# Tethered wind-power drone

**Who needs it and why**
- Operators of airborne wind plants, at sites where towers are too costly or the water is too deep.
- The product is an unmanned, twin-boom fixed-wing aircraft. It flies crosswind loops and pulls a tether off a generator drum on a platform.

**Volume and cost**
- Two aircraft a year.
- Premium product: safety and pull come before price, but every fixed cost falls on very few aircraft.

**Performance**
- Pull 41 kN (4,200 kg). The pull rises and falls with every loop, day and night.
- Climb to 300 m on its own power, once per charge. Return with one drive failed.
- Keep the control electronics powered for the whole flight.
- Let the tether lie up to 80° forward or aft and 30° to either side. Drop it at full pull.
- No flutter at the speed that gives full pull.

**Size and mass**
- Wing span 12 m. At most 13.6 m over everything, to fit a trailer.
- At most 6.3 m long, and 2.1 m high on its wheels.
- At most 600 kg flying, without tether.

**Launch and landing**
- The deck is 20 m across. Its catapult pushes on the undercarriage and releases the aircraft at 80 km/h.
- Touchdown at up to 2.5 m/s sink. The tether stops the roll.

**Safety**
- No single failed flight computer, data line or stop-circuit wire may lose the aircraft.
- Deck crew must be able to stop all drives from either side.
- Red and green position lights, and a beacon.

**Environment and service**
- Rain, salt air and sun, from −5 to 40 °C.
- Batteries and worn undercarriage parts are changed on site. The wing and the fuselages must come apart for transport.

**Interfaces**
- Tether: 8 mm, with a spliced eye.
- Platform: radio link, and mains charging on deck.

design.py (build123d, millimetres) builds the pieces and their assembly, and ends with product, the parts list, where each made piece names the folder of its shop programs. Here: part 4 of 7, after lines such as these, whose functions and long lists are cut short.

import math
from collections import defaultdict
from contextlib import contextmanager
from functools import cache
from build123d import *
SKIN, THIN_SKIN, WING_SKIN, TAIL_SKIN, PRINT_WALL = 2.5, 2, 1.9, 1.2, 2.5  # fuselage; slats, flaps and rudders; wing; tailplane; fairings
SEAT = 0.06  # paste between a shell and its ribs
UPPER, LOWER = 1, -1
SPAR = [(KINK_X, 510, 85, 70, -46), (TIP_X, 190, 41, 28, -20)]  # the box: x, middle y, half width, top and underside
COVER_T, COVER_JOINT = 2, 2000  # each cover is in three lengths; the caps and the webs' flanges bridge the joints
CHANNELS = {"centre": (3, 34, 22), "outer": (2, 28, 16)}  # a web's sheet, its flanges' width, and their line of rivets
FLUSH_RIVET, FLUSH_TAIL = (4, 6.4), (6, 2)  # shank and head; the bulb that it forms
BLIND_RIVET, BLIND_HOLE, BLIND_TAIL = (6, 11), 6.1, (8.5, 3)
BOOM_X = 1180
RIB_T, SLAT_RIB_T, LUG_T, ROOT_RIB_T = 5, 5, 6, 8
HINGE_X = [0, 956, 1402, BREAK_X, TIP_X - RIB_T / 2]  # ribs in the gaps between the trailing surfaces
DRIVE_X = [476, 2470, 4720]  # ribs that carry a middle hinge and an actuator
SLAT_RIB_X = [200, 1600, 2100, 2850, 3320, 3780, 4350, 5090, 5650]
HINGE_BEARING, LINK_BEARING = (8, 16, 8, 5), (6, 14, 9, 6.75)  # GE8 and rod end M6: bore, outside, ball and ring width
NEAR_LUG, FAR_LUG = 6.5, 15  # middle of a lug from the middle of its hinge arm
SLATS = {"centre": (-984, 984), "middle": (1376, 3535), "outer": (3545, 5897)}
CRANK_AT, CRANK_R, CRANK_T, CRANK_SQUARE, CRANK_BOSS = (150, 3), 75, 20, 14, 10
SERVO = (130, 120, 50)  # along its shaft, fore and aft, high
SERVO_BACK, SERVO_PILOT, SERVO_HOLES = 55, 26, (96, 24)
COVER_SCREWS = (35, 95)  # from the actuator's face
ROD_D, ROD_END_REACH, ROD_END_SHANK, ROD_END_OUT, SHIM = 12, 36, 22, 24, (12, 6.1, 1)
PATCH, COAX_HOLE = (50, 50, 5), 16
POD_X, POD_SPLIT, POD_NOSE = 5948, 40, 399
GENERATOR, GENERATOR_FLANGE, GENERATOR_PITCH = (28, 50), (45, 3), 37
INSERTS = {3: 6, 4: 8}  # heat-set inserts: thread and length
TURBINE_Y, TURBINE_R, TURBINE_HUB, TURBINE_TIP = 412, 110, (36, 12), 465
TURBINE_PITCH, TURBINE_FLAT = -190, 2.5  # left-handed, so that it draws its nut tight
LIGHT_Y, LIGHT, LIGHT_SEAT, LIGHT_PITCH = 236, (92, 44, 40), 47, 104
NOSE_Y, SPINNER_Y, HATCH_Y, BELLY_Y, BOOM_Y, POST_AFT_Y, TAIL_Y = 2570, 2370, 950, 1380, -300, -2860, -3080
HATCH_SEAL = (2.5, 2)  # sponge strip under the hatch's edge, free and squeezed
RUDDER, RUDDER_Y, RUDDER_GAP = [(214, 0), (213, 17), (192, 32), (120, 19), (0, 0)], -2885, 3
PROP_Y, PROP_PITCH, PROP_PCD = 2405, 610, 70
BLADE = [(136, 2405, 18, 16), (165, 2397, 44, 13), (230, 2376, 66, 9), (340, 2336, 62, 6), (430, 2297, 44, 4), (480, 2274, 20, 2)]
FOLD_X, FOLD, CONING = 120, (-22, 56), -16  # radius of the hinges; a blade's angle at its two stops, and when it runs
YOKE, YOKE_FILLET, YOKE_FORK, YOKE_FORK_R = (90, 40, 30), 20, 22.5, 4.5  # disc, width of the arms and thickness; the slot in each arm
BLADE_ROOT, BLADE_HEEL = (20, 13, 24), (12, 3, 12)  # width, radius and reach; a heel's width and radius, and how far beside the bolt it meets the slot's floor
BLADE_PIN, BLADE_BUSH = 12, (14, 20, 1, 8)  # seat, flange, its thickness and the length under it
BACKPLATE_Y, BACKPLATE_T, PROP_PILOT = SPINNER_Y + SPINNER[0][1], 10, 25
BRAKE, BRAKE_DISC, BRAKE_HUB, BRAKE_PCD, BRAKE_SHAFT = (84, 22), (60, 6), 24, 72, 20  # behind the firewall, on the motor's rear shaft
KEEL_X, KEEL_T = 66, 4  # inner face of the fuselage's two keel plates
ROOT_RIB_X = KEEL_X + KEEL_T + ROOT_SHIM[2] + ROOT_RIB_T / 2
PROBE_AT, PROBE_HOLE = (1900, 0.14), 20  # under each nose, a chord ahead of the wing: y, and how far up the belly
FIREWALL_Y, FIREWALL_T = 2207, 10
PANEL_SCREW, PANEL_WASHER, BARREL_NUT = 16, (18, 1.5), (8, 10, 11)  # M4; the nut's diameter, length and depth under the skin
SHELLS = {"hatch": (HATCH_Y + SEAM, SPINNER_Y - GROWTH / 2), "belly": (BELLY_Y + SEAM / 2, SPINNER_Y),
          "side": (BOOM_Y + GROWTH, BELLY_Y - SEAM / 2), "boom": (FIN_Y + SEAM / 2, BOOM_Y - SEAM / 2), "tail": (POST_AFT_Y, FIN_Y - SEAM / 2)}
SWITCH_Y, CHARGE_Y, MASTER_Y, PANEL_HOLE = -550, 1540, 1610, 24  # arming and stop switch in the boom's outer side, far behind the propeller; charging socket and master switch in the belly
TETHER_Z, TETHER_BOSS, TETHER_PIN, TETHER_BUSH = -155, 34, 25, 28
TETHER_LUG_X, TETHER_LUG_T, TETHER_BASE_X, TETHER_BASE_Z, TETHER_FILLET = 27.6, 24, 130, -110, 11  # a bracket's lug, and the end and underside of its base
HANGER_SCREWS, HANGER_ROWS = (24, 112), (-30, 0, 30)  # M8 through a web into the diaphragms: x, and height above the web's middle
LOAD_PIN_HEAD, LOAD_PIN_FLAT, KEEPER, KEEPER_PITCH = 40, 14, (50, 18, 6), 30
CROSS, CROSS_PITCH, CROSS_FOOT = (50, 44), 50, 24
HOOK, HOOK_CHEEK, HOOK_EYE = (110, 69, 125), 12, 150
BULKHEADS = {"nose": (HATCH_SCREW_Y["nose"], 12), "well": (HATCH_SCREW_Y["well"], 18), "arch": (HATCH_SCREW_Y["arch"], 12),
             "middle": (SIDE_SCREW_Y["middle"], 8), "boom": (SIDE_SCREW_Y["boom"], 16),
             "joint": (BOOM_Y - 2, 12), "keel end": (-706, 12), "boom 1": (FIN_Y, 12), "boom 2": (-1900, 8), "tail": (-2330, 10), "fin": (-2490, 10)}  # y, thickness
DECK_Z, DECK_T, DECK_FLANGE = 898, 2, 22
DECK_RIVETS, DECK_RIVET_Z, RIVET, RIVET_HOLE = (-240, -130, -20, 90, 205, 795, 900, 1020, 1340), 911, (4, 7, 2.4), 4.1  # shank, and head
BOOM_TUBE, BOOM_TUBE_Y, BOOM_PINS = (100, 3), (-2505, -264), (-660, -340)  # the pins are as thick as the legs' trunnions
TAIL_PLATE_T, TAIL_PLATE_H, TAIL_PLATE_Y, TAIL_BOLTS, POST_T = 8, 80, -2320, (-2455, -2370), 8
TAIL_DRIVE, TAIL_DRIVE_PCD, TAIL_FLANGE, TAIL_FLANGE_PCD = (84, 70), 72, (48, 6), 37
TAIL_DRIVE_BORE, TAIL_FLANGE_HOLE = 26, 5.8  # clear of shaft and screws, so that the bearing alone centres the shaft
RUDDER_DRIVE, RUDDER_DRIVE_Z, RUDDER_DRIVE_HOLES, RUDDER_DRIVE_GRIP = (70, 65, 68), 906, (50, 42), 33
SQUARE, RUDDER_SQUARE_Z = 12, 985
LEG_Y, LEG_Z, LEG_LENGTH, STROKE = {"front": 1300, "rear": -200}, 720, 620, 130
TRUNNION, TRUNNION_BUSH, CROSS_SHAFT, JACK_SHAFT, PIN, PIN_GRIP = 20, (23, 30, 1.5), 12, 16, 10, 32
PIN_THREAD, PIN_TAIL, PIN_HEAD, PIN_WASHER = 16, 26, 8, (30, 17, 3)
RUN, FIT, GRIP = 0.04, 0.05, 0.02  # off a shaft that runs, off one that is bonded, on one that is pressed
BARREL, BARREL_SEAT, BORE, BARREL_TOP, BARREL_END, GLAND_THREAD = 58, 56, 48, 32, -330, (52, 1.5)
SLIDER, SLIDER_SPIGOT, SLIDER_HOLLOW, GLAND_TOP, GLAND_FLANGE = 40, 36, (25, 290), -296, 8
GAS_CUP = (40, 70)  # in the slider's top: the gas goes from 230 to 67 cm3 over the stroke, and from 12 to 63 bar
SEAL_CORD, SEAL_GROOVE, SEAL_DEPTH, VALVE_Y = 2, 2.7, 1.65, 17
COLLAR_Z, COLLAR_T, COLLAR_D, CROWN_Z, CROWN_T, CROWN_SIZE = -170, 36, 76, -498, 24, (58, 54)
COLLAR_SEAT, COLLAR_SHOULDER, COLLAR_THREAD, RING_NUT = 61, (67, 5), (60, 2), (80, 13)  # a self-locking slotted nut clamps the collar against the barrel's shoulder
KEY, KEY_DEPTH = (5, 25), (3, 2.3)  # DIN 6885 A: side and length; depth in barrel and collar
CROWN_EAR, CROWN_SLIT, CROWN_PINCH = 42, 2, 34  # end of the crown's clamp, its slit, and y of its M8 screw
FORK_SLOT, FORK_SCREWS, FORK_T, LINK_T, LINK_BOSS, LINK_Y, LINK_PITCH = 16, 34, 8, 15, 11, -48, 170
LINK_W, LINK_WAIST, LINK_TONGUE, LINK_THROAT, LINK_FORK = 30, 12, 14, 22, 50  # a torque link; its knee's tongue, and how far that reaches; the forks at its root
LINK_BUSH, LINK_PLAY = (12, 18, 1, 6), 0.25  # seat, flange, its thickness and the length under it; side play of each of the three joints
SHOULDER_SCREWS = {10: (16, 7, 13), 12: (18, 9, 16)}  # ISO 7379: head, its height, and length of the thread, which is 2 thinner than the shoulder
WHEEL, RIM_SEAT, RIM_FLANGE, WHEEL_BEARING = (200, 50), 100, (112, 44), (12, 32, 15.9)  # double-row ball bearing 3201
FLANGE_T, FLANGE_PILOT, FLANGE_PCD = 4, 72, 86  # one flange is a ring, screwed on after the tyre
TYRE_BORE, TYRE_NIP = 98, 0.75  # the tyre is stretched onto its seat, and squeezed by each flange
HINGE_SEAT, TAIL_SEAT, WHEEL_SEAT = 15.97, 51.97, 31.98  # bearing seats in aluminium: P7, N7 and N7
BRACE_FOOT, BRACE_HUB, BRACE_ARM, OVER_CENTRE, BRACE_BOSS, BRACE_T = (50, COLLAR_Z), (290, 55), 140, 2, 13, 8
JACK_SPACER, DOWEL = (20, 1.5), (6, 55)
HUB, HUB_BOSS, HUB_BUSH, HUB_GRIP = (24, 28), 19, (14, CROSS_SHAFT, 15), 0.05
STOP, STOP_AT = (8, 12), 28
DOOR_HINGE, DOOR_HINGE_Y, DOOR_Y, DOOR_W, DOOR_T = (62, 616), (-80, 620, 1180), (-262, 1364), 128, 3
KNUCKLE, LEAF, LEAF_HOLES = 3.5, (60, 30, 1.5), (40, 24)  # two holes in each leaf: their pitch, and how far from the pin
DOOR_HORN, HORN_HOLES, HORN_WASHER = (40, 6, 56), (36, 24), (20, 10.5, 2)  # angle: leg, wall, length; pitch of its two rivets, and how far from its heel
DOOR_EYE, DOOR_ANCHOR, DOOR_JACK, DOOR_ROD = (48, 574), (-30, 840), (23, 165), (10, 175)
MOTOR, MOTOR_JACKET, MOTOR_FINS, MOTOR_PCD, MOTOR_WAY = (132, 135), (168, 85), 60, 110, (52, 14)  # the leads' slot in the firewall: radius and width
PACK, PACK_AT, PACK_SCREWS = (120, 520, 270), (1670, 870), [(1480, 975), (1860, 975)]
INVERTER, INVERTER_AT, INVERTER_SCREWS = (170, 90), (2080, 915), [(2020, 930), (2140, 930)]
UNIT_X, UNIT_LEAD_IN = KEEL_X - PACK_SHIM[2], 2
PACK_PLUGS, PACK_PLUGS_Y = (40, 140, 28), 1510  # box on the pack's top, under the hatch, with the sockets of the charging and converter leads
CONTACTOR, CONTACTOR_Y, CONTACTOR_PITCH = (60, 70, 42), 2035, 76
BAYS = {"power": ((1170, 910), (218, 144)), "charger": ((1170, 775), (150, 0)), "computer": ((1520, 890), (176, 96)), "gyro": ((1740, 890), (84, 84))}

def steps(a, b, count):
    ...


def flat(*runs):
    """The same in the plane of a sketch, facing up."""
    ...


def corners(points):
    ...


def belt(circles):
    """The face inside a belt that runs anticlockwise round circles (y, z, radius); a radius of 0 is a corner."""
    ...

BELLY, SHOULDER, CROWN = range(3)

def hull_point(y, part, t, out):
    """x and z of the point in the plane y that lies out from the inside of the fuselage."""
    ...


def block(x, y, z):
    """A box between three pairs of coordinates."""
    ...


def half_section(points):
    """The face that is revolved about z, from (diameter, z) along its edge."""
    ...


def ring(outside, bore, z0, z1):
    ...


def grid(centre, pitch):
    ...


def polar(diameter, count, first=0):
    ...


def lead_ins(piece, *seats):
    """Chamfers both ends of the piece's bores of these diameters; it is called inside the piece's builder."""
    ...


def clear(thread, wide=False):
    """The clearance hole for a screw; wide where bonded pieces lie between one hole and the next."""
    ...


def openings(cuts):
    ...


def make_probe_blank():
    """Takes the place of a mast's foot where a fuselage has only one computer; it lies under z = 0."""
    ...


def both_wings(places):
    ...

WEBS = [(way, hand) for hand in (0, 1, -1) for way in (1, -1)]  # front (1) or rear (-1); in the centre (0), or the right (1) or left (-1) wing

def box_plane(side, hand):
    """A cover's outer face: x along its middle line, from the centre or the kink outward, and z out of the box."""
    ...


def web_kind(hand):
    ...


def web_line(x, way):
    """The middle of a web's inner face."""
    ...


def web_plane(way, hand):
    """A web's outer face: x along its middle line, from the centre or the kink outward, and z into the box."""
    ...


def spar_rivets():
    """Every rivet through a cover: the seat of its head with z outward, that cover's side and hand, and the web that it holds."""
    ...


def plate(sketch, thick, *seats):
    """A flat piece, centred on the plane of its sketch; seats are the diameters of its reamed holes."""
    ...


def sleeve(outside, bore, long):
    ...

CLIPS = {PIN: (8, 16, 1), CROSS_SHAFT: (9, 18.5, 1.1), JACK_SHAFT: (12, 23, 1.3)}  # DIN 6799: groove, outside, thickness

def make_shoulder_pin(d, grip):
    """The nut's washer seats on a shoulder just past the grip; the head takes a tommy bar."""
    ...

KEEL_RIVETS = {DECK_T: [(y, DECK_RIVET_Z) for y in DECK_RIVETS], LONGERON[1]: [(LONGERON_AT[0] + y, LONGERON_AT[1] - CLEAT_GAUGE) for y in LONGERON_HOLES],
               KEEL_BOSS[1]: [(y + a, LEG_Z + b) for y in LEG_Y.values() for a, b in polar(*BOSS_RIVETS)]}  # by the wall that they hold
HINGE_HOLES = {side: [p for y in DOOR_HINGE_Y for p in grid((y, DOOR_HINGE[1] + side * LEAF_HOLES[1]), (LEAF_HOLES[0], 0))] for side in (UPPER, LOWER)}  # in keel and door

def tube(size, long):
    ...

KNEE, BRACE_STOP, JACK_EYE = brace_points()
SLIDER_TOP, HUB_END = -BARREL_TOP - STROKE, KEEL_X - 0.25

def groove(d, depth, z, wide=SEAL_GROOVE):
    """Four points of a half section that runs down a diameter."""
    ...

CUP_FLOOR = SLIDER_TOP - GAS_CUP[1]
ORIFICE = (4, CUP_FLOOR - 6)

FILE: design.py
def make_slider():
    """The strut's piston rod: a guide land, a land that stops on the gland, and two orifices that damp the rebound.
    Oil stands to the floor of its cup, under nitrogen at 12 bar; that holds the leg at full length under the aircraft's weight."""
    rod, guide, spigot, foot = SLIDER - FIT, BORE - 0.1, SLIDER_SPIGOT - FIT, CROWN_Z - CROWN_T / 2
    with BuildPart() as slider:
        revolve(half_section([(SLIDER_HOLLOW[0], CUP_FLOOR), (GAS_CUP[0], CUP_FLOOR), (GAS_CUP[0], SLIDER_TOP),
                              (guide - 2, SLIDER_TOP), (guide, SLIDER_TOP - 1), (guide, SLIDER_TOP - 20), (BORE - 2, SLIDER_TOP - 20),
                              (BORE - 2, GLAND_TOP), (rod, GLAND_TOP), (rod, foot + CROWN_T + 1), (rod - 1, foot + CROWN_T), (spigot, foot + CROWN_T), (spigot, foot + 1),
                              (spigot - 2, foot), (0, foot), (0, SLIDER_TOP - SLIDER_HOLLOW[1]), (SLIDER_HOLLOW[0], SLIDER_TOP - SLIDER_HOLLOW[1])]), Axis.Z)
        for d, z in (ORIFICE, (DOWEL[0], CROWN_Z)):
            with Locations(Plane.YZ * Pos(0, z)):
                Hole(d / 2)
    return slider.part


def forked(body, forks):
    """A plan with forks on it: (y of the pin, boss radius of the link in it, width of the slot, and over the ears)."""
    with BuildSketch(mode=Mode.PRIVATE) as plan:
        add(body)
        for y, boss, _, wide in forks:
            with Locations((0, math.copysign(abs(y) + boss, y) / 2)):
                Rectangle(wide, abs(y) + boss)
        hollows = [v for v in plan.vertices() if abs(v.Y) < abs(LINK_Y) and any(abs(abs(v.X) - wide / 2) < 1e-6 and v.Y * y > 0 for y, *_, wide in forks)]
        fillet(hollows, 4.5)
        for y, boss, slot, _ in forks:
            with Locations((0, y + math.copysign(20 - boss - 2.6, y))):
                RectangleRounded(slot, 40, 4.2, mode=Mode.SUBTRACT)
    return plan.sketch


ROOT_FORK = (LINK_Y, LINK_BOSS, LINK_W + 2 * LINK_BUSH[2] + LINK_PLAY, LINK_FORK)
COLLAR_FORKS = [(BRACE_FOOT[0], BRACE_BOSS, FORK_SLOT, PIN_GRIP), ROOT_FORK]


def make_collar():
    """Keyed to the barrel, and clamped between its shoulder and the ring nut."""
    plan = forked(Face(Wire.make_circle(COLLAR_D / 2)), COLLAR_FORKS)
    with BuildPart() as collar:
        extrude(plan, amount=COLLAR_T / 2, both=True)
        Hole(COLLAR_SEAT / 2)
        with Locations([Plane.YZ * Pos(y, 0) for y, *_ in COLLAR_FORKS]):
            Hole(PIN / 2)
        lead_ins(collar, COLLAR_SEAT)
        Box(COLLAR_SEAT / 2 + KEY_DEPTH[1], KEY[0], COLLAR_T, align=(Align.MIN, Align.CENTER, Align.CENTER), mode=Mode.SUBTRACT)
    return collar.part


def crown_blank():
    (wide, long), (*_, fork) = CROWN_SIZE, ROOT_FORK
    side = [(wide / 2, CROWN_EAR), (wide / 2, -long / 2), (fork / 2, (fork - wide - long) / 2)]
    plan = forked(corners(side + [(-x, y) for x, y in side[::-1]]), [ROOT_FORK])
    with BuildPart() as blank:
        extrude(plan, amount=CROWN_T / 2, both=True)
        Hole(SLIDER_SPIGOT / 2)
        lead_ins(blank, SLIDER_SPIGOT)
    return blank.part


def make_crown():
    """Pinched onto the slider's spigot, and clocked by a dowel that is driven out from the other side. It comes off, and the gland after it, for new seals."""
    blank, pinch = crown_blank(), Plane.YZ * Pos(CROWN_PINCH, 0)
    with BuildPart() as crown:
        add(blank)
        for y, d in ((LINK_Y, PIN), (0, DOWEL[0])):
            with Locations(Plane.YZ * Pos(y, 0)):
                Hole(d / 2)
        with Locations(pinch, *(Plane.YZ * Pos(y, 0) for y in (-FORK_SCREWS / 2, FORK_SCREWS / 2))):
            Hole(4)  # M8
        with Locations(pinch):
            Cylinder(clear(8, wide=True) / 2, CROWN_SIZE[0], align=ON_END, mode=Mode.SUBTRACT)
        Box(CROWN_SLIT, CROWN_EAR, CROWN_T, align=(Align.CENTER, Align.MIN, Align.CENTER), mode=Mode.SUBTRACT)
    return crown.part


def make_fork_plate():
    top = [(way * (CROWN_SIZE[1] / 2 - 10), CROWN_Z, 10) for way in (1, -1)]
    with BuildSketch(Plane.YZ, mode=Mode.PRIVATE) as fork:
        add(belt([*top, (0, -LEG_LENGTH, 17)]))
        with Locations(grid((0, CROWN_Z), (FORK_SCREWS, 0))):
            Circle(clear(8) / 2, mode=Mode.SUBTRACT)
        with Locations((0, -LEG_LENGTH)):
            Circle(clear(12) / 2, mode=Mode.SUBTRACT)
    return plate(fork.sketch, FORK_T)


def link(long, boss):
    with BuildSketch(Plane.YZ, mode=Mode.PRIVATE) as bar:
        add(belt([(0, 0, boss), (long, 0, boss)]))
        with Locations((0, 0), (long, 0)):
            Circle(PIN / 2, mode=Mode.SUBTRACT)
    return plate(bar.sketch, LINK_T, PIN)


def torque_link_blank():
    with BuildSketch(Plane.YZ, mode=Mode.PRIVATE) as side:
        with Locations((0, 0), (LINK_PITCH, 0)):
            Circle(LINK_BOSS)
        Rectangle(LINK_PITCH, LINK_WAIST, align=(Align.MIN, Align.CENTER))
        fillet([v for v in side.vertices() if abs(abs(v.Y) - LINK_WAIST / 2) < 1e-6], 8)
    return plate(side.sketch, LINK_W)


def knee_cuts(fork):
    """What is milled out of a torque link's knee, in plan: the fork's slot, or the two sides of the tongue."""
    slot = LINK_TONGUE + 2 * LINK_BUSH[2] + LINK_PLAY
    return openings([(x, LINK_PITCH, slot, 2 * LINK_THROAT, 4.5) for x in ([0] if fork else both_wings([(LINK_TONGUE + slot) / 2]))])


def make_torque_link(fork):
    """Its wide root runs on two flanged bushes. At the knee the upper link's fork holds the lower link's bushed tongue."""
    blank, cuts = torque_link_blank(), knee_cuts(fork)
    with BuildPart() as piece:
        add(blank)
        extrude(cuts, amount=LINK_BOSS, both=True, mode=Mode.SUBTRACT)
        for y, d in ((0, LINK_BUSH[0]), (LINK_PITCH, PIN if fork else LINK_BUSH[0])):
            with Locations(Plane.YZ * Pos(y, 0)):
                Hole(d / 2)
        lead_ins(piece, LINK_BUSH[0])
    return piece.part


def make_lower_brace():
    return link(math.dist(KNEE, BRACE_FOOT), BRACE_BOSS)


def make_upper_brace():
    with BuildSketch(Plane.YZ, mode=Mode.PRIVATE) as side:
        add(belt([(*BRACE_HUB, HUB_BOSS), (*JACK_EYE, LINK_BOSS), (*BRACE_STOP, LINK_BOSS), (*KNEE, BRACE_BOSS)]))
        for place, d in ((BRACE_HUB, HUB[0]), (JACK_EYE, PIN), (KNEE, PIN), (BRACE_STOP, STOP[0])):
            with Locations(place):
                Circle(d / 2, mode=Mode.SUBTRACT)
    return plate(side.sketch, BRACE_T, HUB[0], PIN, STOP[0])


def make_brace_hub():
    """Takes the brace's thrust to a bush beside each keel; the two upper braces are pressed onto it, against its collar."""
    seat, half, bore = HUB[0] + HUB_GRIP, FORK_SLOT / 2, HUB_BUSH[0]
    side = [(HUB[1], half), (seat, half), (seat, half + BRACE_T), (HUB[0] - 1, half + BRACE_T + 2), (HUB[0] - 1, HUB_END), (bore + 1, HUB_END), (bore, HUB_END - 0.5)]
    with BuildPart() as hub:
        revolve(half_section(side + [(d, -z) for d, z in side[::-1]]), Axis.Z)
    return hub.part


def make_brace_stop():
    seat, half = STOP[0] + GRIP, FORK_SLOT / 2
    side = [(STOP[1], half), (seat, half), (seat, half + BRACE_T - 0.5), (seat - 1, half + BRACE_T), (0, half + BRACE_T)]
    with BuildPart() as stop:
        revolve(half_section(side + [(d, -z) for d, z in side[::-1]]), Axis.Z)
    return stop.part


def make_cross_shaft(size):
    """Hardened and ground; it spans both keels, with a retaining ring at each end."""
    d, (seat, _, clip), start = size - RUN, CLIPS[size], KEEL_X + KEEL_T + 0.15
    side = [*groove(d, (d - seat) / 2, start + clip / 2 + 0.05, -clip - 0.1), (d, start + clip + 2.1), (d - 1.6, start + clip + 2.9), (0, start + clip + 2.9)]
    with BuildPart() as shaft:
        revolve(half_section(side + [(d, -z) for d, z in side[::-1]]), Axis.Z)
    return shaft.part


def make_jack_spacer():
    return tube(JACK_SPACER, KEEL_X - LINK_T / 2 - 0.5)


RIM_HOLES = (66, 22)


FLANGE_SCREWS = polar(FLANGE_PCD, 6, 30)


def make_wheel_rim():
    """The tyre slides on from the side without a flange."""
    (flange, wide), seat, deep = RIM_FLANGE, WHEEL_SEAT, WHEEL_BEARING[2]
    half, bead, pilot = wide / 2, wide / 2 - FLANGE_T, FLANGE_PILOT - 0.3
    bore = [(seat + 1, half), (seat, half - 0.5), (seat, half - deep), (round(seat) - 4, half - deep)]
    outside = [(pilot - 1, -half), (pilot, 0.5 - half), (pilot, -bead), (RIM_SEAT - 2, -bead), (RIM_SEAT, 2 - bead), (RIM_SEAT, bead), (flange, bead), (flange, half)]
    with BuildPart() as rim:
        revolve(half_section(outside + bore + [(d, -z) for d, z in bore[::-1]]), Axis.Z)
        with Locations(polar(RIM_HOLES[0], 6)):
            Hole(RIM_HOLES[1] / 2)
        with Locations([(*p, -bead) for p in FLANGE_SCREWS]):
            Cylinder(2.5, 2 * 12, mode=Mode.SUBTRACT)  # M5
    return rim.part


def make_rim_flange():
    with BuildPart() as flange:
        with BuildSketch():
            Circle(RIM_FLANGE[0] / 2)
            Circle(FLANGE_PILOT / 2, mode=Mode.SUBTRACT)
            with Locations(FLANGE_SCREWS):
                Circle(clear(5) / 2, mode=Mode.SUBTRACT)
        extrude(amount=FLANGE_T)
    return flange.part


def make_axle_spacer(long):
    return sleeve(16, clear(12), long)


OUTER_SPACER, INNER_SPACER = (CROWN_SIZE[0] - RIM_FLANGE[1]) / 2, RIM_FLANGE[1] - 2 * WHEEL_BEARING[2]
DOOR_X = DOOR_HINGE[0] + KNUCKLE  # inner face of the open door
HORN_Y = BULKHEADS["middle"][0] - BULKHEADS["middle"][1] / 2 + DOOR_HORN[1]  # its heel
HORN_RIVETS = grid((HORN_Y - HORN_HOLES[1], DOOR_EYE[1]), (0, HORN_HOLES[0]))


def make_door():
    with BuildPart() as door:
        with BuildSketch(Plane.YZ.offset(DOOR_X)):
            with Locations((sum(DOOR_Y) / 2, DOOR_HINGE[1] - 2 - DOOR_W / 2)):
                RectangleRounded(DOOR_Y[1] - DOOR_Y[0], DOOR_W, 8)
            with Locations(HINGE_HOLES[LOWER] + HORN_RIVETS):
                Circle(RIVET_HOLE / 2, mode=Mode.SUBTRACT)
        extrude(amount=DOOR_T)
    return door.part


def make_door_horn():
    """A length of angle with its heel on the z axis: one leg is riveted to the door, and the other takes the jack's pin."""
    leg, wall, long = DOOR_HORN
    with BuildPart() as horn:
        with BuildSketch():
            add(corners([(0, 0), (leg, 0), (leg, wall), (wall, wall), (wall, leg), (0, leg)]))
        extrude(amount=long / 2, both=True)
        with Locations(Plane.XZ * Pos(DOOR_X - DOOR_EYE[0], 0)):
            Hole(PIN / 2)
        with Locations([Plane.YZ * Pos(p) for p in grid((HORN_HOLES[1], 0), (0, HORN_HOLES[0]))]):
            Hole(RIVET_HOLE / 2)
        lead_ins(horn, PIN)
    return horn.part


# ======================================================================================================================
# Bought parts, drawn to their catalogue sizes
# ======================================================================================================================

ON_END = (Align.CENTER, Align.CENTER, Align.MIN)
HEAD = {3: (5.5, 2.5), 4: (7, 3), 5: (8.5, 4), 6: (10, 5), 8: (13, 6), 12: (18, 10)}  # ISO 4762: head, key
NUT = {4: (7, 3.2, 5), 5: (8, 4.7, 6.2), 6: (10, 5.2, 7), 8: (13, 6.8, 9.2), 10: (16, 8.4, 11.4), 12: (18, 10.8, 14.4), 16: (24, 14.8, 19.6)}  # across flats, hexagon, height
THIN_NUT = (10, 3, 3)  # M6


def make_screw(d, long, button=False):
    head, key = HEAD[d]
    top = [(1.9 * d, 0), (1.9 * d, 0.1 * d), (1.7 * d, 0.24 * d), (0.9 * d, 0.55 * d)] if button else [(head, 0), (head, 0.9 * d), (head - 0.2 * d, d)]
    with BuildPart() as screw:
        revolve(half_section([(0, -long), (0.8 * d, -long), (d, 0.1 * d - long), (d, 0), *top, (0, top[-1][1])]), Axis.Z)
        with BuildSketch(Plane.XY.offset(top[-1][1])):
            RegularPolygon(key / (2.4 if button else 2), 6, major_radius=False)
        extrude(amount=-0.55 * top[-1][1], mode=Mode.SUBTRACT)
    return screw.part


def make_countersunk_screw(d, long):
    with BuildPart() as screw:
        revolve(half_section([(0, -long), (0.8 * d, -long), (d, 0.1 * d - long), (d, -0.62 * d), (2.24 * d, 0), (0, 0)]), Axis.Z)
        with BuildSketch():
            RegularPolygon(d / 3, 6, major_radius=False)
        extrude(amount=-0.4 * d, mode=Mode.SUBTRACT)
    return screw.part


def make_panel_screw():
    """A button head with a captive, rubber-faced washer."""
    d, thick = PANEL_WASHER
    plain = Pos(0, 0, thick) * make_screw(4, PANEL_SCREW + thick, button=True)
    with BuildPart() as screw:
        add(plain)
        Cylinder(d / 2, thick, align=ON_END)
    return screw.part


def make_barrel_nut():
    with BuildPart() as nut:
        Cylinder(BARREL_NUT[0] / 2 - FIT, BARREL_NUT[1])
        with Locations(Plane.YZ):
            Hole(2)
    return nut.part


def make_rivet(grip):
    d, head, high = RIVET
    with BuildPart() as rivet:
        revolve(half_section([(0, high), (d, high), (head, high / 4), (head, 0), (d, 0), (d, -grip), (head, -grip), (head, -grip - high / 4), (d, -grip - high), (0, -grip - high)]), Axis.Z)
    return rivet.part


def make_blind_rivet(grip, flush=True):
    """As set: its sleeve has swollen to fill the hole, and its stem is locked in."""
    ((d, head), (bulb, high)), end = (FLUSH_RIVET, FLUSH_TAIL) if flush else (BLIND_RIVET, BLIND_TAIL), -grip - 0.1
    top = [(0, 0), (head, 0), (d, (d - head) / 2)] if flush else [(0, high), (d, high), (head, 0), (d, 0)]
    with BuildPart() as rivet:
        revolve(half_section([*top, (d, end), (bulb, end), (d, end - high), (0, end - high)]), Axis.Z)
    return rivet.part


def make_hatch_seal():
    """Drawn along the hatch's edge, about its own middle plane."""
    outer, inner = ([(hull_point(y, BELLY, 1, out)[0], y) for y in steps(*SHELLS["hatch"], 40)] for out in (SKIN, 0))
    with BuildPart() as seal:
        extrude(flat(outer, inner[::-1]), amount=HATCH_SEAL[0] / 2, both=True)
    return seal.part


def make_nut(d, size=None):
    flats, hexagon, high = size or NUT[d]
    with BuildPart() as nut:
        with BuildSketch():
            RegularPolygon(flats / 2, 6, major_radius=False)
        extrude(amount=hexagon)
        Cylinder(0.46 * flats, high, align=ON_END)
        Hole(d / 2)
    return nut.part


def make_set_screw():
    with BuildPart() as screw:
        revolve(half_section([(0, -5), (3.1, -5), (4, -4.5), (4, 0), (0, 0)]), Axis.Z)
        with BuildSketch():
            RegularPolygon(1, 6, major_radius=False)
        extrude(amount=-2, mode=Mode.SUBTRACT)
    return screw.part


def make_insert(d):
    with BuildPart() as insert:
        revolve(ring(d + 1, d, -INSERTS[d], 0), Axis.Z)
    return insert.part


def make_dowel():
    d, long = DOWEL
    with BuildPart() as dowel:
        revolve(half_section([(0, 0), (d - 1.2, 0), (d, 0.6), (d, long - 0.6), (d - 1.2, long), (0, long)]), Axis.Z)
    return dowel.part


def make_clip(shaft):
    groove_d, outside, thick = CLIPS[shaft]
    with BuildPart() as clip:
        revolve(ring(outside, groove_d, 0, thick), Axis.Z)
        with Locations((outside / 2, 0, 0)):
            Box(outside, 0.8 * groove_d, 3 * thick, mode=Mode.SUBTRACT)
    return clip.part


def make_o_ring(bore):
    with BuildPart() as seal:
        Torus((bore + SEAL_CORD) / 2, SEAL_CORD / 2)
    return seal.part


def race(bearing, outer):
    """One ring of a bearing (bore, outside, width of the inner ring and of the outer), centred."""
    bore, outside, *widths = bearing
    middle, wide = bore + 0.32 * (outside - bore), widths[-1] if outer else widths[0]
    with BuildPart() as piece:
        revolve(ring(outside, middle + 0.05, -wide / 2, wide / 2) if outer else ring(middle, bore + 0.02, -wide / 2, wide / 2), Axis.Z)
    return piece.part


def make_wheel_bearing(outer):
    """The two rows of balls are drawn as one ridge on the inner ring"""
    (bore, outside, wide), split_at = WHEEL_BEARING, 18.4 + 0.05 * outer
    side = outside if outer else bore + 0.02
    with BuildPart() as piece:
        revolve(half_section([(side, -wide / 2), (side, wide / 2), (split_at, wide / 2), *groove(split_at, -2, 0, 10 + 0.05 * outer), (split_at, -wide / 2)]), Axis.Z)
    return piece.part


def make_rod_end():
    """About its eye's axis z, with the shank along x."""
    with BuildPart() as end:
        Cylinder(10, LINK_BEARING[3])
        with Locations(Plane.YZ.offset(8)):
            Cylinder(3, ROD_END_REACH - 8, align=ON_END)
        Hole(5.3)
    return end.part


def make_rod_end_ball():
    with BuildPart() as ball:
        revolve(ring(10.55, LINK_BEARING[0] + 0.05, -LINK_BEARING[2] / 2, LINK_BEARING[2] / 2), Axis.Z)
    return ball.part


def make_shoulder_screw(grip, size=PIN):
    (head, high, tail), d, m = SHOULDER_SCREWS[size], size - RUN, size - 2
    with BuildPart() as screw:
        revolve(half_section([(0, -grip - tail), (0.8 * m, -grip - tail), (m, 0.1 * m - grip - tail), (m, -grip), (d, -grip), (d, 0), (head, 0), (head, high), (0, high)]), Axis.Z)
        with BuildSketch(Plane.XY.offset(high)):
            RegularPolygon(size / 4, 6, major_radius=False)
        extrude(amount=-4, mode=Mode.SUBTRACT)
    return screw.part


def make_ring_nut():
    d, high = RING_NUT
    with BuildPart() as nut:
        revolve(half_section([(COLLAR_THREAD[0], 0), (d - 7, 0), (d, 2), (d, high), (COLLAR_THREAD[0], high)]), Axis.Z)
        with PolarLocations(d / 2, 4, 45):
            Box(6, 7, high, align=ON_END, mode=Mode.SUBTRACT)
    return nut.part


def make_key():
    with BuildPart() as key:
        with BuildSketch():
            SlotOverall(KEY[1], KEY[0])
        extrude(amount=KEY[0])
    return key.part


def make_flanged_bush(bore, outside, flange, thick, long=KEEL_T):
    """Its flange lies under z = 0."""
    with BuildPart() as bush:
        revolve(half_section([(bore, -thick), (flange, -thick), (flange, 0), (outside, 0), (outside, long), (bore, long)]), Axis.Z)
    return bush.part


def socket(place, d=18, long=14):
    """A circular connector that stands on a plane."""
    return Solid.make_cylinder(d / 2, long, place)


def make_servo():
    """Its face lies at x = 0, and its shaft points along x."""
    long, wide, high = SERVO
    with BuildPart() as case:
        with BuildSketch(Plane.YZ):
            with Locations((wide / 2 - SERVO_BACK, 0)):
                RectangleRounded(wide, high, 6)
        extrude(amount=-long)
        add([socket(Plane.YZ, SERVO_PILOT, 4), socket(Plane((-long, 30, 0), z_dir=(-1, 0, 0)))])
        with Locations(Plane.YZ):
            Cylinder(10.03, 50, mode=Mode.SUBTRACT)
            with Locations(grid((0, 0), SERVO_HOLES)):
                Cylinder(2.5, 24, mode=Mode.SUBTRACT)
        with Locations([(-x, 0, side * high / 2) for x in COVER_SCREWS for side in (UPPER, LOWER)]):
            Cylinder(2, 28, mode=Mode.SUBTRACT)
    return case.part


ROD_X = NEAR_LUG + LUG_T / 2 + LINK_BEARING[2] / 2  # middle of pushrod and crank, from the middle of their rib
CRANK_X = RIB_T / 2 + ROD_X  # the same from the actuator's face


def make_servo_output():
    """A square between a shoulder and the groove of a retaining ring."""
    seat, _, clip = CLIPS[CROSS_SHAFT]
    end = Plane.YZ.offset(CRANK_X + CRANK_T / 2)
    with BuildPart() as shaft:
        add(socket(Plane.YZ.offset(-24), 20, 24 + CRANK_X - CRANK_T / 2))
        with Locations(end.offset(-CRANK_T)):
            Box(CRANK_SQUARE - GRIP, CRANK_SQUARE - GRIP, CRANK_T, align=ON_END)
        add([socket(end, seat, 3), socket(end.offset(clip + 0.1), CROSS_SHAFT, 2)])
    return shaft.part


def make_tail_drive():
    """A hollow-shaft actuator along z; its face lies at z = 0."""
    d, long = TAIL_DRIVE
    with BuildPart() as case:
        revolve(half_section([(TAIL_FLANGE[0] + 0.1, -long), (d, -long), (d, 0), (TAIL_SEAT - FIT, 0), (TAIL_SEAT - FIT, 4), (TAIL_FLANGE[0] + 0.1, 4),
                              *groove(TAIL_FLANGE[0] + 0.1, -4, -20, 10.06)]), Axis.Z)
        add(socket(Plane((0, d / 2 - 2, -BOOM_TUBE[0] / 2), z_dir=(0, 1, 0))))
        with Locations(polar(TAIL_DRIVE_PCD, 4, 45)):
            Cylinder(2.5, 24, mode=Mode.SUBTRACT)
    return case.part


def make_tail_drive_output():
    with BuildPart() as shaft:
        revolve(ring(TAIL_FLANGE[0], TAIL_DRIVE_BORE, -TAIL_DRIVE[1], TAIL_PLATE_T + 1), Axis.Z)
        revolve(ring(TAIL_FLANGE[0] + 8, TAIL_FLANGE[0] - 2, -25, -15), Axis.Z)  # inner ring of the cross-roller bearing
        with Locations([(*p, TAIL_PLATE_T + 1) for p in polar(TAIL_FLANGE_PCD, 4, 45)]):
            Hole(2.5, 13)
    return shaft.part


def make_rudder_drive():
    wide, long, high = RUDDER_DRIVE
    face = Plane.XZ.offset(-POST_AFT_Y) * Pos(0, RUDDER_DRIVE_Z)
    with BuildPart() as case:
        with BuildSketch(face):
            RectangleRounded(wide, high, 8)
        extrude(amount=long)
        add(socket(Plane((0, POST_AFT_Y, RUDDER_DRIVE_Z), z_dir=(0, 1, 0))))
        with Locations((0, RUDDER_Y, RUDDER_DRIVE_Z + high / 2)):
            Hole(10.03, 24.03)
        with Locations([face * Pos(*p, long) for p in grid((0, 0), RUDDER_DRIVE_HOLES)]):
            CounterBoreHole(clear(4) / 2, 4, long - RUDDER_DRIVE_GRIP)
    return case.part


def make_rudder_drive_output():
    with BuildPart() as shaft:
        Cylinder(10, RUDDER_SQUARE_Z - RUDDER_DRIVE_Z - RUDDER_DRIVE[2] / 2 + 24, align=(Align.CENTER, Align.CENTER, Align.MAX))
        Box(SQUARE, SQUARE, SQUARE, align=ON_END)
    return shaft.part


def make_jack(size, rod, eye, bore):
    """The body of an electric screw jack, about its rear eye; it runs along y."""
    (d, long), (rod_d, rod_long) = size, rod
    with BuildPart() as jack:
        with Locations(Plane.YZ):
            Cylinder(bore / 2 + 6, eye)
        with Locations((0, 14, 0)):
            Box(eye, 28, 1.6 * LINK_BOSS)
        add([socket(Plane.ZX.offset(24), d, long - 24), socket(Plane((0, 45, 0), z_dir=(0, 0, 1)), 12, d / 2 + 6)])
        add(socket(Plane.ZX.offset(30), rod_d + 0.1, long), mode=Mode.SUBTRACT)
        with Locations(Plane.YZ):
            Hole(bore / 2)
    return jack.part


def make_jack_rod(rod, eye):
    with BuildPart() as piece:
        with Locations(Plane.YZ):
            Cylinder(LINK_BOSS - 1, eye)
        add(socket(Plane.ZX.offset(6), rod[0], rod[1] - 6))
        with Locations(Plane.YZ):
            Hole(PIN / 2)
    return piece.part


def make_tyre():
    d, wide = WHEEL
    bead, shoulder = RIM_FLANGE[1] / 2 - FLANGE_T + TYRE_NIP, RIM_FLANGE[0] / 2 + 0.5
    with BuildPart() as tyre:
        with BuildSketch(Plane.XZ):
            with BuildLine():
                Polyline((d / 2 - wide / 2, wide / 2), (shoulder, bead + 4), (shoulder, bead), (TYRE_BORE / 2, bead), (TYRE_BORE / 2, -bead), (shoulder, -bead),
                         (shoulder, -bead - 4), (d / 2 - wide / 2, -wide / 2))
                ThreePointArc((d / 2 - wide / 2, -wide / 2), (d / 2, 0), (d / 2 - wide / 2, wide / 2))
            make_face()
        revolve(axis=Axis.Z)
    return tyre.part


def make_valve():
    with BuildPart() as valve:
        revolve(half_section([(0, -8), (8, -8), (8, 0), (7, 0), (7, 18), (0, 18)]), Axis.Z)
        with BuildSketch():
            RegularPolygon(6, 6, major_radius=False)
        extrude(amount=6)
    return valve.part


def make_hinge_leaf(on_door):
    """One leaf of an open butt hinge, about its pin along y: the keel's points up, the door's down."""
    long, wide, thick = LEAF
    x = KNUCKLE if on_door else KEEL_X - DOOR_HINGE[0]
    with BuildPart() as leaf:
        with BuildSketch(Plane.XZ):
            Circle(KNUCKLE)
            with Locations((x, 0)):
                Rectangle(thick, wide, align=(Align.MAX, Align.MAX if on_door else Align.MIN))
        extrude(amount=long / 2, both=True)
        for y, span in [(-long / 3, long / 3), (long / 3, long / 3)] if on_door else [(0, long / 3)]:
            with Locations(Plane.ZX.offset(y)):
                Cylinder(KNUCKLE + 2.4, span + 0.2, mode=Mode.SUBTRACT)
        with Locations(Plane.ZX):
            Cylinder(1.53 if on_door else 1.5, long, mode=Mode.SUBTRACT if on_door else Mode.ADD)
        with Locations([Plane.YZ * Pos(p) for p in grid((0, -LEAF_HOLES[1] if on_door else LEAF_HOLES[1]), (LEAF_HOLES[0], 0))]):
            Hole((RIVET_HOLE if on_door else clear(4)) / 2)
    return leaf.part


MOTOR_Y = FIREWALL_Y + FIREWALL_T / 2


def make_motor():
    """Along z from its rear face. Its fins run lengthwise inside a jacket that seats on the firewall, so that all the cooling air passes between them."""
    (d, long), (jacket, reach) = MOTOR, MOTOR_JACKET
    with BuildPart() as case:
        revolve(half_section([(BRAKE_SHAFT + SEAT, 0), (d, 0), (d, long - 5), (d - 10, long), (40.06, long), (40.06, 15), (BRAKE_SHAFT + SEAT, 15)]), Axis.Z)
        with BuildSketch(Plane.XY.offset(15)):
            with PolarLocations((d + jacket) / 4 - 1, MOTOR_FINS):
                Rectangle((jacket - d) / 2, 2)
        extrude(amount=long - 25)
        revolve(ring(jacket, jacket - 4, 0, reach), Axis.Z)
        with Locations(polar(MOTOR_PCD, 4, 45)):
            Cylinder(4, 32, mode=Mode.SUBTRACT)
    return case.part


def make_motor_rotor():
    """A flange for the propeller, and at the rear a square for the brake."""
    face, pilot = BACKPLATE_Y - MOTOR_Y, PROP_PILOT - RUN
    with BuildPart() as rotor:
        revolve(half_section([(0, -FIREWALL_T), (BRAKE_SHAFT, -FIREWALL_T), (BRAKE_SHAFT, 16), (40, 16), (40, face - 16), (YOKE[0], face - 16), (YOKE[0], face), (pilot, face),
                              (pilot, face + 25), (0, face + 25)]), Axis.Z)
        with BuildSketch(Plane.XY.offset(-FIREWALL_T)):
            Rectangle(SQUARE - FIT, SQUARE - FIT)
        extrude(amount=4 - BRAKE[1])
        with Locations([(*p, face) for p in polar(PROP_PCD, 6)]):
            Hole(4, 16)
    return rotor.part


def make_brake():
    """Along z from its seat. Springs clamp the disc until its coil is fed."""
    (d, long), (disc, thick), hub = BRAKE, BRAKE_DISC, BRAKE_HUB + 1
    with BuildPart() as brake:
        revolve(half_section([(hub, 0), (d, 0), (d, long - 1), (d - 2, long), (0, long), (0, long - 3), (hub, long - 3), (hub, 4.1 + thick), (disc + 1, 4.1 + thick), (disc + 1, 3.9), (hub, 3.9)]), Axis.Z)
        with Locations(polar(BRAKE_PCD, 3)):
            Hole(clear(4) / 2)
    return brake.part


def make_brake_disc():
    with BuildPart() as disc:
        with BuildSketch(Plane.XY.offset(4)):
            Circle(BRAKE_DISC[0] / 2)
        extrude(amount=BRAKE_DISC[1])
        Cylinder(BRAKE_HUB / 2, BRAKE[1] - 5, align=ON_END)
        Box(SQUARE, SQUARE, 2 * BRAKE[1], mode=Mode.SUBTRACT)
    return disc.part


def blades(rows, pitch):
    """Two blades along x, right-handed about y for a positive pitch, lofted through (radius, y, chord, thickness)."""
    def section(r, y, chord, thick):
        angle = math.atan(pitch / (2 * math.pi * r))
        return Wire.make_ellipse(chord / 2, thick / 2, Plane((r, y, 0), (0, math.sin(angle), -math.cos(angle)), (1, 0, 0)))
    blade = Solid.make_loft([section(*row) for row in rows])
    return [blade, blade.rotate(Axis.Y, 180)]


def make_blade():
    """About its hinge. The carbon blade is moulded round an aluminium root, which has a heel for each stop."""
    (wide, eye, reach), (heel_w, heel_r, aside) = BLADE_ROOT, BLADE_HEEL
    foil = blades([(r, y - PROP_Y, *section) for r, y, *section in BLADE], PROP_PITCH)[0].translate((-FOLD_X, 0, 0))
    ahead, behind = (Vector(heel_r - YOKE[2] / 2, way * aside).rotate(Axis.Z, angle) for way, angle in zip((1, -1), FOLD))
    with BuildPart() as blade:
        extrude(belt([(0, 0, eye), (reach - 4, -7, 4), (reach - 4, 6, 4)]), amount=wide / 2, both=True)
        extrude(belt([(ahead.X, ahead.Y, heel_r), (0, 0, eye - 1), (behind.X, behind.Y, heel_r), (eye, 0, eye - 4)]), amount=heel_w / 2, both=True)
        add(foil)
        Hole(BLADE_BUSH[0] / 2)
    return blade.part


def make_turbine_rotor():
    pair = blades([(12, TURBINE_Y, 12, 6), (40, TURBINE_Y - 2, 24, 4), (75, TURBINE_Y - 1, 20, 3), (TURBINE_R, TURBINE_Y + 2, 9, 1.5)], TURBINE_PITCH)
    with BuildPart() as rotor:
        with Locations(Plane.ZX.offset(TURBINE_Y)):
            Cylinder(TURBINE_HUB[0] / 2, TURBINE_HUB[1])
        add(pair)
        with BuildSketch(Plane.ZX.offset(TURBINE_Y)):
            Circle(3 + FIT)
            split(bisect_by=Plane.YZ.offset(TURBINE_FLAT + FIT), keep=Keep.BOTTOM)
        extrude(amount=TURBINE_HUB[1], both=True, mode=Mode.SUBTRACT)
    return rotor.part


def make_generator():
    """Along z, with its flange on z = 0."""
    (d, long), (flange, thick) = GENERATOR, GENERATOR_FLANGE
    with BuildPart() as case:
        revolve(half_section([(0, -long), (d, -long), (d, 0), (flange, 0), (flange, thick), (12.05, thick), (12.05, -20), (0, -20)]), Axis.Z)
        with Locations(polar(GENERATOR_PITCH, 2)):
            Hole(clear(3) / 2)
    return case.part


def make_generator_shaft():
    seat = TURBINE_Y - TURBINE_HUB[1] / 2 - POD_NOSE
    with BuildPart() as shaft:
        revolve(half_section([(0, -19), (12, -19), (12, seat), (6, seat), (6, seat + TURBINE_HUB[1] + 12), (0, seat + TURBINE_HUB[1] + 12)]), Axis.Z)
        add(block((TURBINE_FLAT, 6), (-6, 6), (seat, 60)), mode=Mode.SUBTRACT)
    return shaft.part


def make_position_light():
    long, wide, high = LIGHT
    with BuildPart() as light:
        with BuildSketch():
            SlotOverall(LIGHT_PITCH + 14, wide)
            with GridLocations(LIGHT_PITCH, 0, 2, 1):
                Circle(clear(4) / 2, mode=Mode.SUBTRACT)
        extrude(amount=2)
        loft([Plane.XY.offset(2 + (high - 2) * rise) * Face(Wire.make_ellipse(k * long / 2, k * (wide - 2) / 2)) for rise, k in ((0, 1), (0.5, 0.87), (0.85, 0.55), (1, 0.2))])
    return light.part

def make_fin_fitting(size):
    """The beacon, or the radio's blade aerial."""
    long, wide, high = size
    with BuildPart() as fitting:
        with BuildSketch():
            SlotOverall(long, wide, rotation=90)
        extrude(amount=high)
        fillet(fitting.faces().sort_by(Axis.Z)[-1].edges(), wide / 2 - 1)
    return fitting.part


def make_patch():
    with BuildPart() as patch:
        Box(*PATCH, align=ON_END)
    return patch.part


PROBE, PROBE_RAKE = (300, 170), 13  # mast and tube; the mast reaches out of the propeller's wash, and the tube is set level against the slope of the skin


def make_probe():
    """Its foot lies on the skin, under z = 0."""
    ahead = Plane((0, 0, -PROBE[0]), z_dir=Vector(0, 1, 0).rotate(Axis.X, -PROBE_RAKE))
    foot = make_probe_blank()
    with BuildPart() as probe:
        add(foot)
        with BuildSketch(Plane.XY.offset(-PROBE[0])):
            Ellipse(5, 14)
        extrude(amount=PROBE[0] - 1)
        add([socket(Plane.XY.offset(-1), PROBE_HOLE - 2 * SEAT, 9), socket(ahead.offset(-20), 16, PROBE[1])])
        with Locations(ahead.offset(PROBE[1] - 20)):
            Cone(8, 3, 20, align=ON_END)
    return probe.part


def make_pack():
    wide, long, high = PACK
    with BuildPart() as pack:
        with BuildSketch(Plane.YZ):
            with Locations(PACK_AT):
                RectangleRounded(long, high, 12)
        extrude(amount=wide / 2, both=True)
        with BuildSketch(Plane.YZ):
            with Locations(PACK_SCREWS):
                Circle(14)
        extrude(amount=UNIT_X, both=True)
        chamfer([edge for edge in pack.edges() if abs(edge.center().X) > UNIT_X - 0.1], UNIT_LEAD_IN)
        with BuildSketch(Plane((0, PACK_PLUGS_Y, PACK_AT[1] + high / 2))):
            RectangleRounded(*PACK_PLUGS[:2], 6)
        extrude(amount=PACK_PLUGS[2])
        with Locations([Plane.YZ.offset(hand * UNIT_X) * Pos(p) for p in PACK_SCREWS for hand in (1, -1)]):
            Cylinder(4, 40, mode=Mode.SUBTRACT)
    return pack.part


INVERTER_TOP = INVERTER_AT[1] + INVERTER[1] / 2


def make_inverter():
    with BuildPart() as inverter:
        with BuildSketch(Plane.YZ):
            with Locations(INVERTER_AT):
                RectangleRounded(*INVERTER, 6)
        extrude(amount=UNIT_X, both=True)
        chamfer([edge for edge in inverter.edges() if abs(edge.center().X) > UNIT_X - 0.1], UNIT_LEAD_IN)
        with Locations([(x, INVERTER_AT[0], INVERTER_AT[1] - INVERTER[1] / 2) for x in range(-54, 55, 12)]):
            Box(7, 2 * INVERTER[0], 24, mode=Mode.SUBTRACT)
        with Locations([Plane.YZ.offset(hand * UNIT_X) * Pos(p) for p in INVERTER_SCREWS for hand in (1, -1)]):
            Cylinder(2.5, 24, mode=Mode.SUBTRACT)
        with Locations([(*p, INVERTER_TOP) for p in grid((0, CONTACTOR_Y), (CONTACTOR_PITCH, 0))]):
            Hole(2, 10)
    return inverter.part


def make_box(size, pitch, round_body=False):
    """A cased unit on a flange 3 thick, with its screw holes at pitch; it stands on z = 0."""
    with BuildPart() as unit:
        with BuildSketch():
            RectangleRounded(pitch[0] + 14, max(pitch[1] + 14, size[1]), 6)
            with Locations(grid((0, 0), pitch)):
                Circle(clear(4) / 2, mode=Mode.SUBTRACT)
        extrude(amount=3)
        with BuildSketch():
            if round_body:
                Circle(size[0] / 2)
            else:
                RectangleRounded(*size[:2], 8)
        extrude(amount=size[2])
    return unit.part


UNITS = {"Backup battery": ((160, 125, 70), "power"), "Charger": ((130, 60, 35), "charger"), "Converter": ((130, 70, 30), "charger"),
         "Radio": ((155, 90, 35), "computer"), "Gyro": ((88, 88, 70), "gyro")}


def make_unit(name):
    return make_box(UNITS[name][0], BAYS[UNITS[name][1]][1], round_body=name == "Gyro")


def make_panel_unit(front):
    """A switch or the charging socket; front is the section of its button or cap."""
    neck = PANEL_HOLE - 2 * SEAT
    with BuildPart() as unit:
        revolve(half_section([*front, (28, -5), (28, -3), (neck, -3), (neck, 8), (20, 8), (20, 40), (0, 40)]), Axis.Z)
    return unit.part


def make_arming_switch():
    return make_panel_unit([(0, -14), (14, -14), (16, -5)])


def make_master_switch():
    return make_panel_unit([(0, -8), (20, -8), (22, -5)])


def make_charging_socket():
    return make_panel_unit([(0, -10), (24, -10), (26, -5)])


LOAD_PIN_GRIP = 2 * (TETHER_LUG_X + TETHER_LUG_T)


def make_load_pin():
    with BuildPart() as pin:
        add([make_shoulder_pin(TETHER_PIN, LOAD_PIN_GRIP), socket(Plane.XY.offset(-PIN_HEAD), LOAD_PIN_HEAD, PIN_HEAD), socket(Plane.XY.offset(-22), 24, 15)])
        split(bisect_by=Plane.YZ.offset(LOAD_PIN_FLAT), keep=Keep.BOTTOM)  # the flat for the keeper
    return pin.part


def make_release():
    """An electrically released hook, about the pin that its two cheeks hang on."""
    wide, long, high = HOOK
    with BuildPart() as hook:
        with BuildSketch(Plane.XZ):
            Circle(CROSS[0] / 2 - 1)
            Rectangle(CROSS[0] - 2, 50, align=(Align.CENTER, Align.MAX))
            with Locations((0, -42)):
                RectangleRounded(wide, high - 45, 20, align=(Align.CENTER, Align.MAX))
            Circle(TETHER_PIN / 2, mode=Mode.SUBTRACT)
        extrude(amount=long / 2, both=True)
        Box(2 * wide, long - 2 * HOOK_CHEEK, 84, mode=Mode.SUBTRACT)
        with BuildSketch(Plane.XZ):
            with Locations((0, 20 - HOOK_EYE)):
                RectangleRounded(70, 76, 30)
                RectangleRounded(34, 40, 16, mode=Mode.SUBTRACT)
        extrude(amount=11, both=True)
    return hook.part


# ======================================================================================================================
# Putting it together: every copy's place, body, joins and way in, in the order of the work
# ======================================================================================================================

X, Y, Z = Vector(1, 0, 0), Vector(0, 1, 0), Vector(0, 0, 1)
HANDS = {1: "right", -1: "left"}
AIRFRAME = "airframe"
at = defaultdict(list)
bodies, joins, joints, loops, stops, drives, cables = defaultdict(list), [], [], [], [], [], []
order, jigs = [[]], [Location()]


@contextmanager
def jig(place):
    """Places, points and directions inside are measured from place."""
    jigs.append(jigs[-1] * place)
    yield
    jigs.pop()


def point(p):
    return [round(v, 4) for v in (jigs[-1] * Pos(p)).position]


def direction(v):
    return [round(a - b, 4) for a, b in zip(point(v), point((0, 0, 0)))]


def facing(p, normal, x=None):
    """A place at p with its z along normal."""
    return Plane(origin=p, x_dir=x, z_dir=normal).location


def step(copies, way):
    """way: where the copies come from, as one move or as a list of moves from their place outward."""
    moves = {} if way is None else {"path": [direction(v) for v in way]} if isinstance(way, list) else {"from": direction(way.normalized()), "travel": round(way.length)}
    order[-1].append({"put": copies, **moves})


def place(piece, where, body):
    at[piece].append(jigs[-1] * where)
    bodies[body].append(f"{piece}-{len(at[piece])}")
    return bodies[body][-1]


def join(copy, **ways):
    joins.extend([copy, other, how] for how, others in ways.items() for other in ([others] if isinstance(others, str) else others))


def put(piece, where=Location(), way=None, body=AIRFRAME, **held):
    copy = place(piece, where, body)
    step([copy], way)
    join(copy, **held)
    return copy


def put_unit(parts, way, **held):
    """The parts of one bought unit: (piece, place, body). The first is the one that is held."""
    copies = [place(*part) for part in parts]
    step(copies, way)
    join(copies[0], **held)
    return copies


@contextmanager
def group(name, way):
    order.append([])
    yield
    work = order.pop()
    order[-1].append({"group": name, "steps": work})
    step(["@" + name], way)


def screws(d, long, seats, out, body=AIRFRAME, kind="Screw", way=None):
    # Screws in tapped metal go in with medium thread locker, which is not listed as a piece
    copies = [place(f"{kind} M{d}x{long}", facing(seat, out), body) for seat in seats]
    step(copies, way or out * (long + 2))


def bolt(d, long, seat, out, grip, body=AIRFRAME, kind="Screw", way=None):
    screws(d, long, [seat], out, body, kind, way)
    put(f"Nut M{d}", facing(Vector(seat) - out * grip, -out), -out * (long - grip + 2), body)


def link_pin(seat, out, body, side=Z):
    """A headed pin, and its retaining ring, which is pushed on from side."""
    put("Link pin", facing(seat, -out), out * (PIN_GRIP + 8), body)
    put(f"Clip {PIN}", facing(Vector(seat) - out * (PIN_GRIP + 0.35), -out, -side), side * 15, body)


def cross_shaft(piece, size, y, z, side):
    put(piece, facing((0, y, z), X), X * 150)
    for hand in HANDS:
        put(f"Clip {size}", facing((hand * (KEEL_X + KEEL_T + 0.2), y, z), X * hand, -side), side * (size + 5))


def link_bolt(y, z, grip, body, size=PIN):
    """A shoulder screw through a fork; its lock nut seats on the shoulder."""
    tail = SHOULDER_SCREWS[size][2] + 2
    put(f"Shoulder screw {size}x{grip}", facing((grip / 2, y, z), X), X * (grip + tail), body)
    put(f"Nut M{size - 2}", facing((-grip / 2, y, z), -X), X * -tail, body)


def shoulder_pin(piece, seat, out, grip, body=AIRFRAME, flat_side=None):
    put(piece, facing(seat, -out, flat_side), out * (grip + PIN_TAIL + 2), body)
    for name, beyond in (("Washer M16", 0.3), ("Nut M16", 0.3 + PIN_WASHER[2])):
        put(name, facing(Vector(seat) - out * (grip + beyond), -out), -out * (PIN_TAIL + 2), body)


def rivets(wall, way, sheets, only=None):
    """A row through the keel on that side, and a wall that lies inside or outside it."""
    grip, head = KEEL_T + wall, KEEL_X + KEEL_T + wall * (wall != DECK_T)
    row = [place(f"Rivet grip {grip}", facing((way * head, *p), X * way), AIRFRAME) for p in filter(only, KEEL_RIVETS[wall])]
    step(row, X * way * 2 * grip)
    for rivet in row:
        join(rivet, stake=sheets)


def joint(name, on, moves, p, axis, limits=None, kind="hinge", **more):
    joints.append({"name": name, "type": kind, "on": on, "moves": moves, "at": point(p), "axis": direction(axis), **({"range": list(limits)} if limits else {}), **more})


def loop(a, b, p, axis):
    loops.append({"between": [a, b], "at": point(p), "axis": direction(axis)})


def drive(name, by, rated, peak, speed, brake=False):
    drives.append({"joint": name, "by": by, "rated": rated, "peak": peak, "speed": speed, "brake": brake})


def slanted(x, a, b):
    """A place at a (y, z), with its y toward b."""
    return Pos(x, *a) * Rot(math.degrees(math.atan2(b[1] - a[1], b[0] - a[0])), 0, 0)


def handed(plane, hand):
    """A panel's plane on the right wing, or its mirror image on the left."""
    flip = lambda v: Vector(hand * v.X, v.Y, v.Z)
    return Plane(flip(plane.origin), flip(plane.x_dir) * hand, flip(plane.z_dir))


RIBS = sorted([(x, f"Slat rib {k}") for k, x in enumerate(SLAT_RIB_X, 1)] + [(x, f"Hinge rib {k}") for k, x in enumerate(HINGE_X, 1)]
              + [(x, f"Drive rib {k}") for k, x in enumerate(DRIVE_X, 1)] + [(BOOM_X - ROOT_RIB_X, "Root rib"), (BOOM_X + ROOT_RIB_X, "Root rib")])
BRACKETS = {x: f"Slat bracket {k}" for k, x in enumerate(sorted([*SLAT_RIB_X, HINGE_X[1]]), 1)}
SLAT_ENDS = {"centre": ("root", "root"), "middle": ("root", "break"), "outer": ("break", "tip")}
SLAT_END_X = {"root": SLATS["middle"][0] + 10, "break": SLATS["outer"][0] + 10, "tip": SLATS["outer"][1]}
wing_skins, wing_servos = {}, {}


def blind_rivets(rows):
    """Each row: the piece, its seat, and the sheets that it joins. Those that point one way are set in one step."""
    ways = defaultdict(list)
    for piece, seat, sheets in rows:
        rivet = place(piece, seat.location, AIRFRAME)
        join(rivet, stake=sheets)
        ways[tuple(round(v, 4) for v in seat.z_dir)].append(rivet)
    for way, row in ways.items():
        step(row, Vector(way) * 32)


def spar_covers(side, way=None):
    level = "upper" if side == UPPER else "lower"
    return {(side, hand): put(f"{HANDS.get(hand, 'centre').title()} {level} spar cover", box_plane(side, hand).location, way or (X * hand * 20 if hand else None)) for hand in (0, *HANDS)}


def build_spar_box():
    """The box is bonded, and then drilled through and riveted from outside."""
    covers, webs, splices, diaphragms = spar_covers(LOWER), {}, {}, []
    for way, hand in WEBS:
        piece = "Centre spar web" if not hand else "Front spar web" if way > 0 else "Rear spar web"
        webs[way, hand] = put(piece, web_plane(way, hand).location, web_plane(way, hand).z_dir * -50, glue=diaphragms * (not hand))
        if not diaphragms:
            diaphragms = [put("Spar diaphragm", Pos(x, SPAR[0][1], web_line(0, 1).Z), Y * -50, glue=webs[way, hand]) for x in both_wings(HANGER_SCREWS)]
        if hand:
            splices[way, hand] = put(f"{HANDS[hand].title()} {'front' if way > 0 else 'rear'} splice", way=[Y * -way * 60, Z * 150], glue=[webs[way, 0], webs[way, hand]])
    covers |= spar_covers(UPPER, Z * 60)
    for cover, web in dict.fromkeys(row[1:] for row in spar_rivets()):
        join(covers[cover], glue=webs[web])
    blind_rivets([(f"Flush rivet grip {COVER_T + CHANNELS[web_kind(web[1])][0]}", seat, [covers[cover], webs[web]]) for seat, cover, web in spar_rivets()])
    return covers, webs, splices
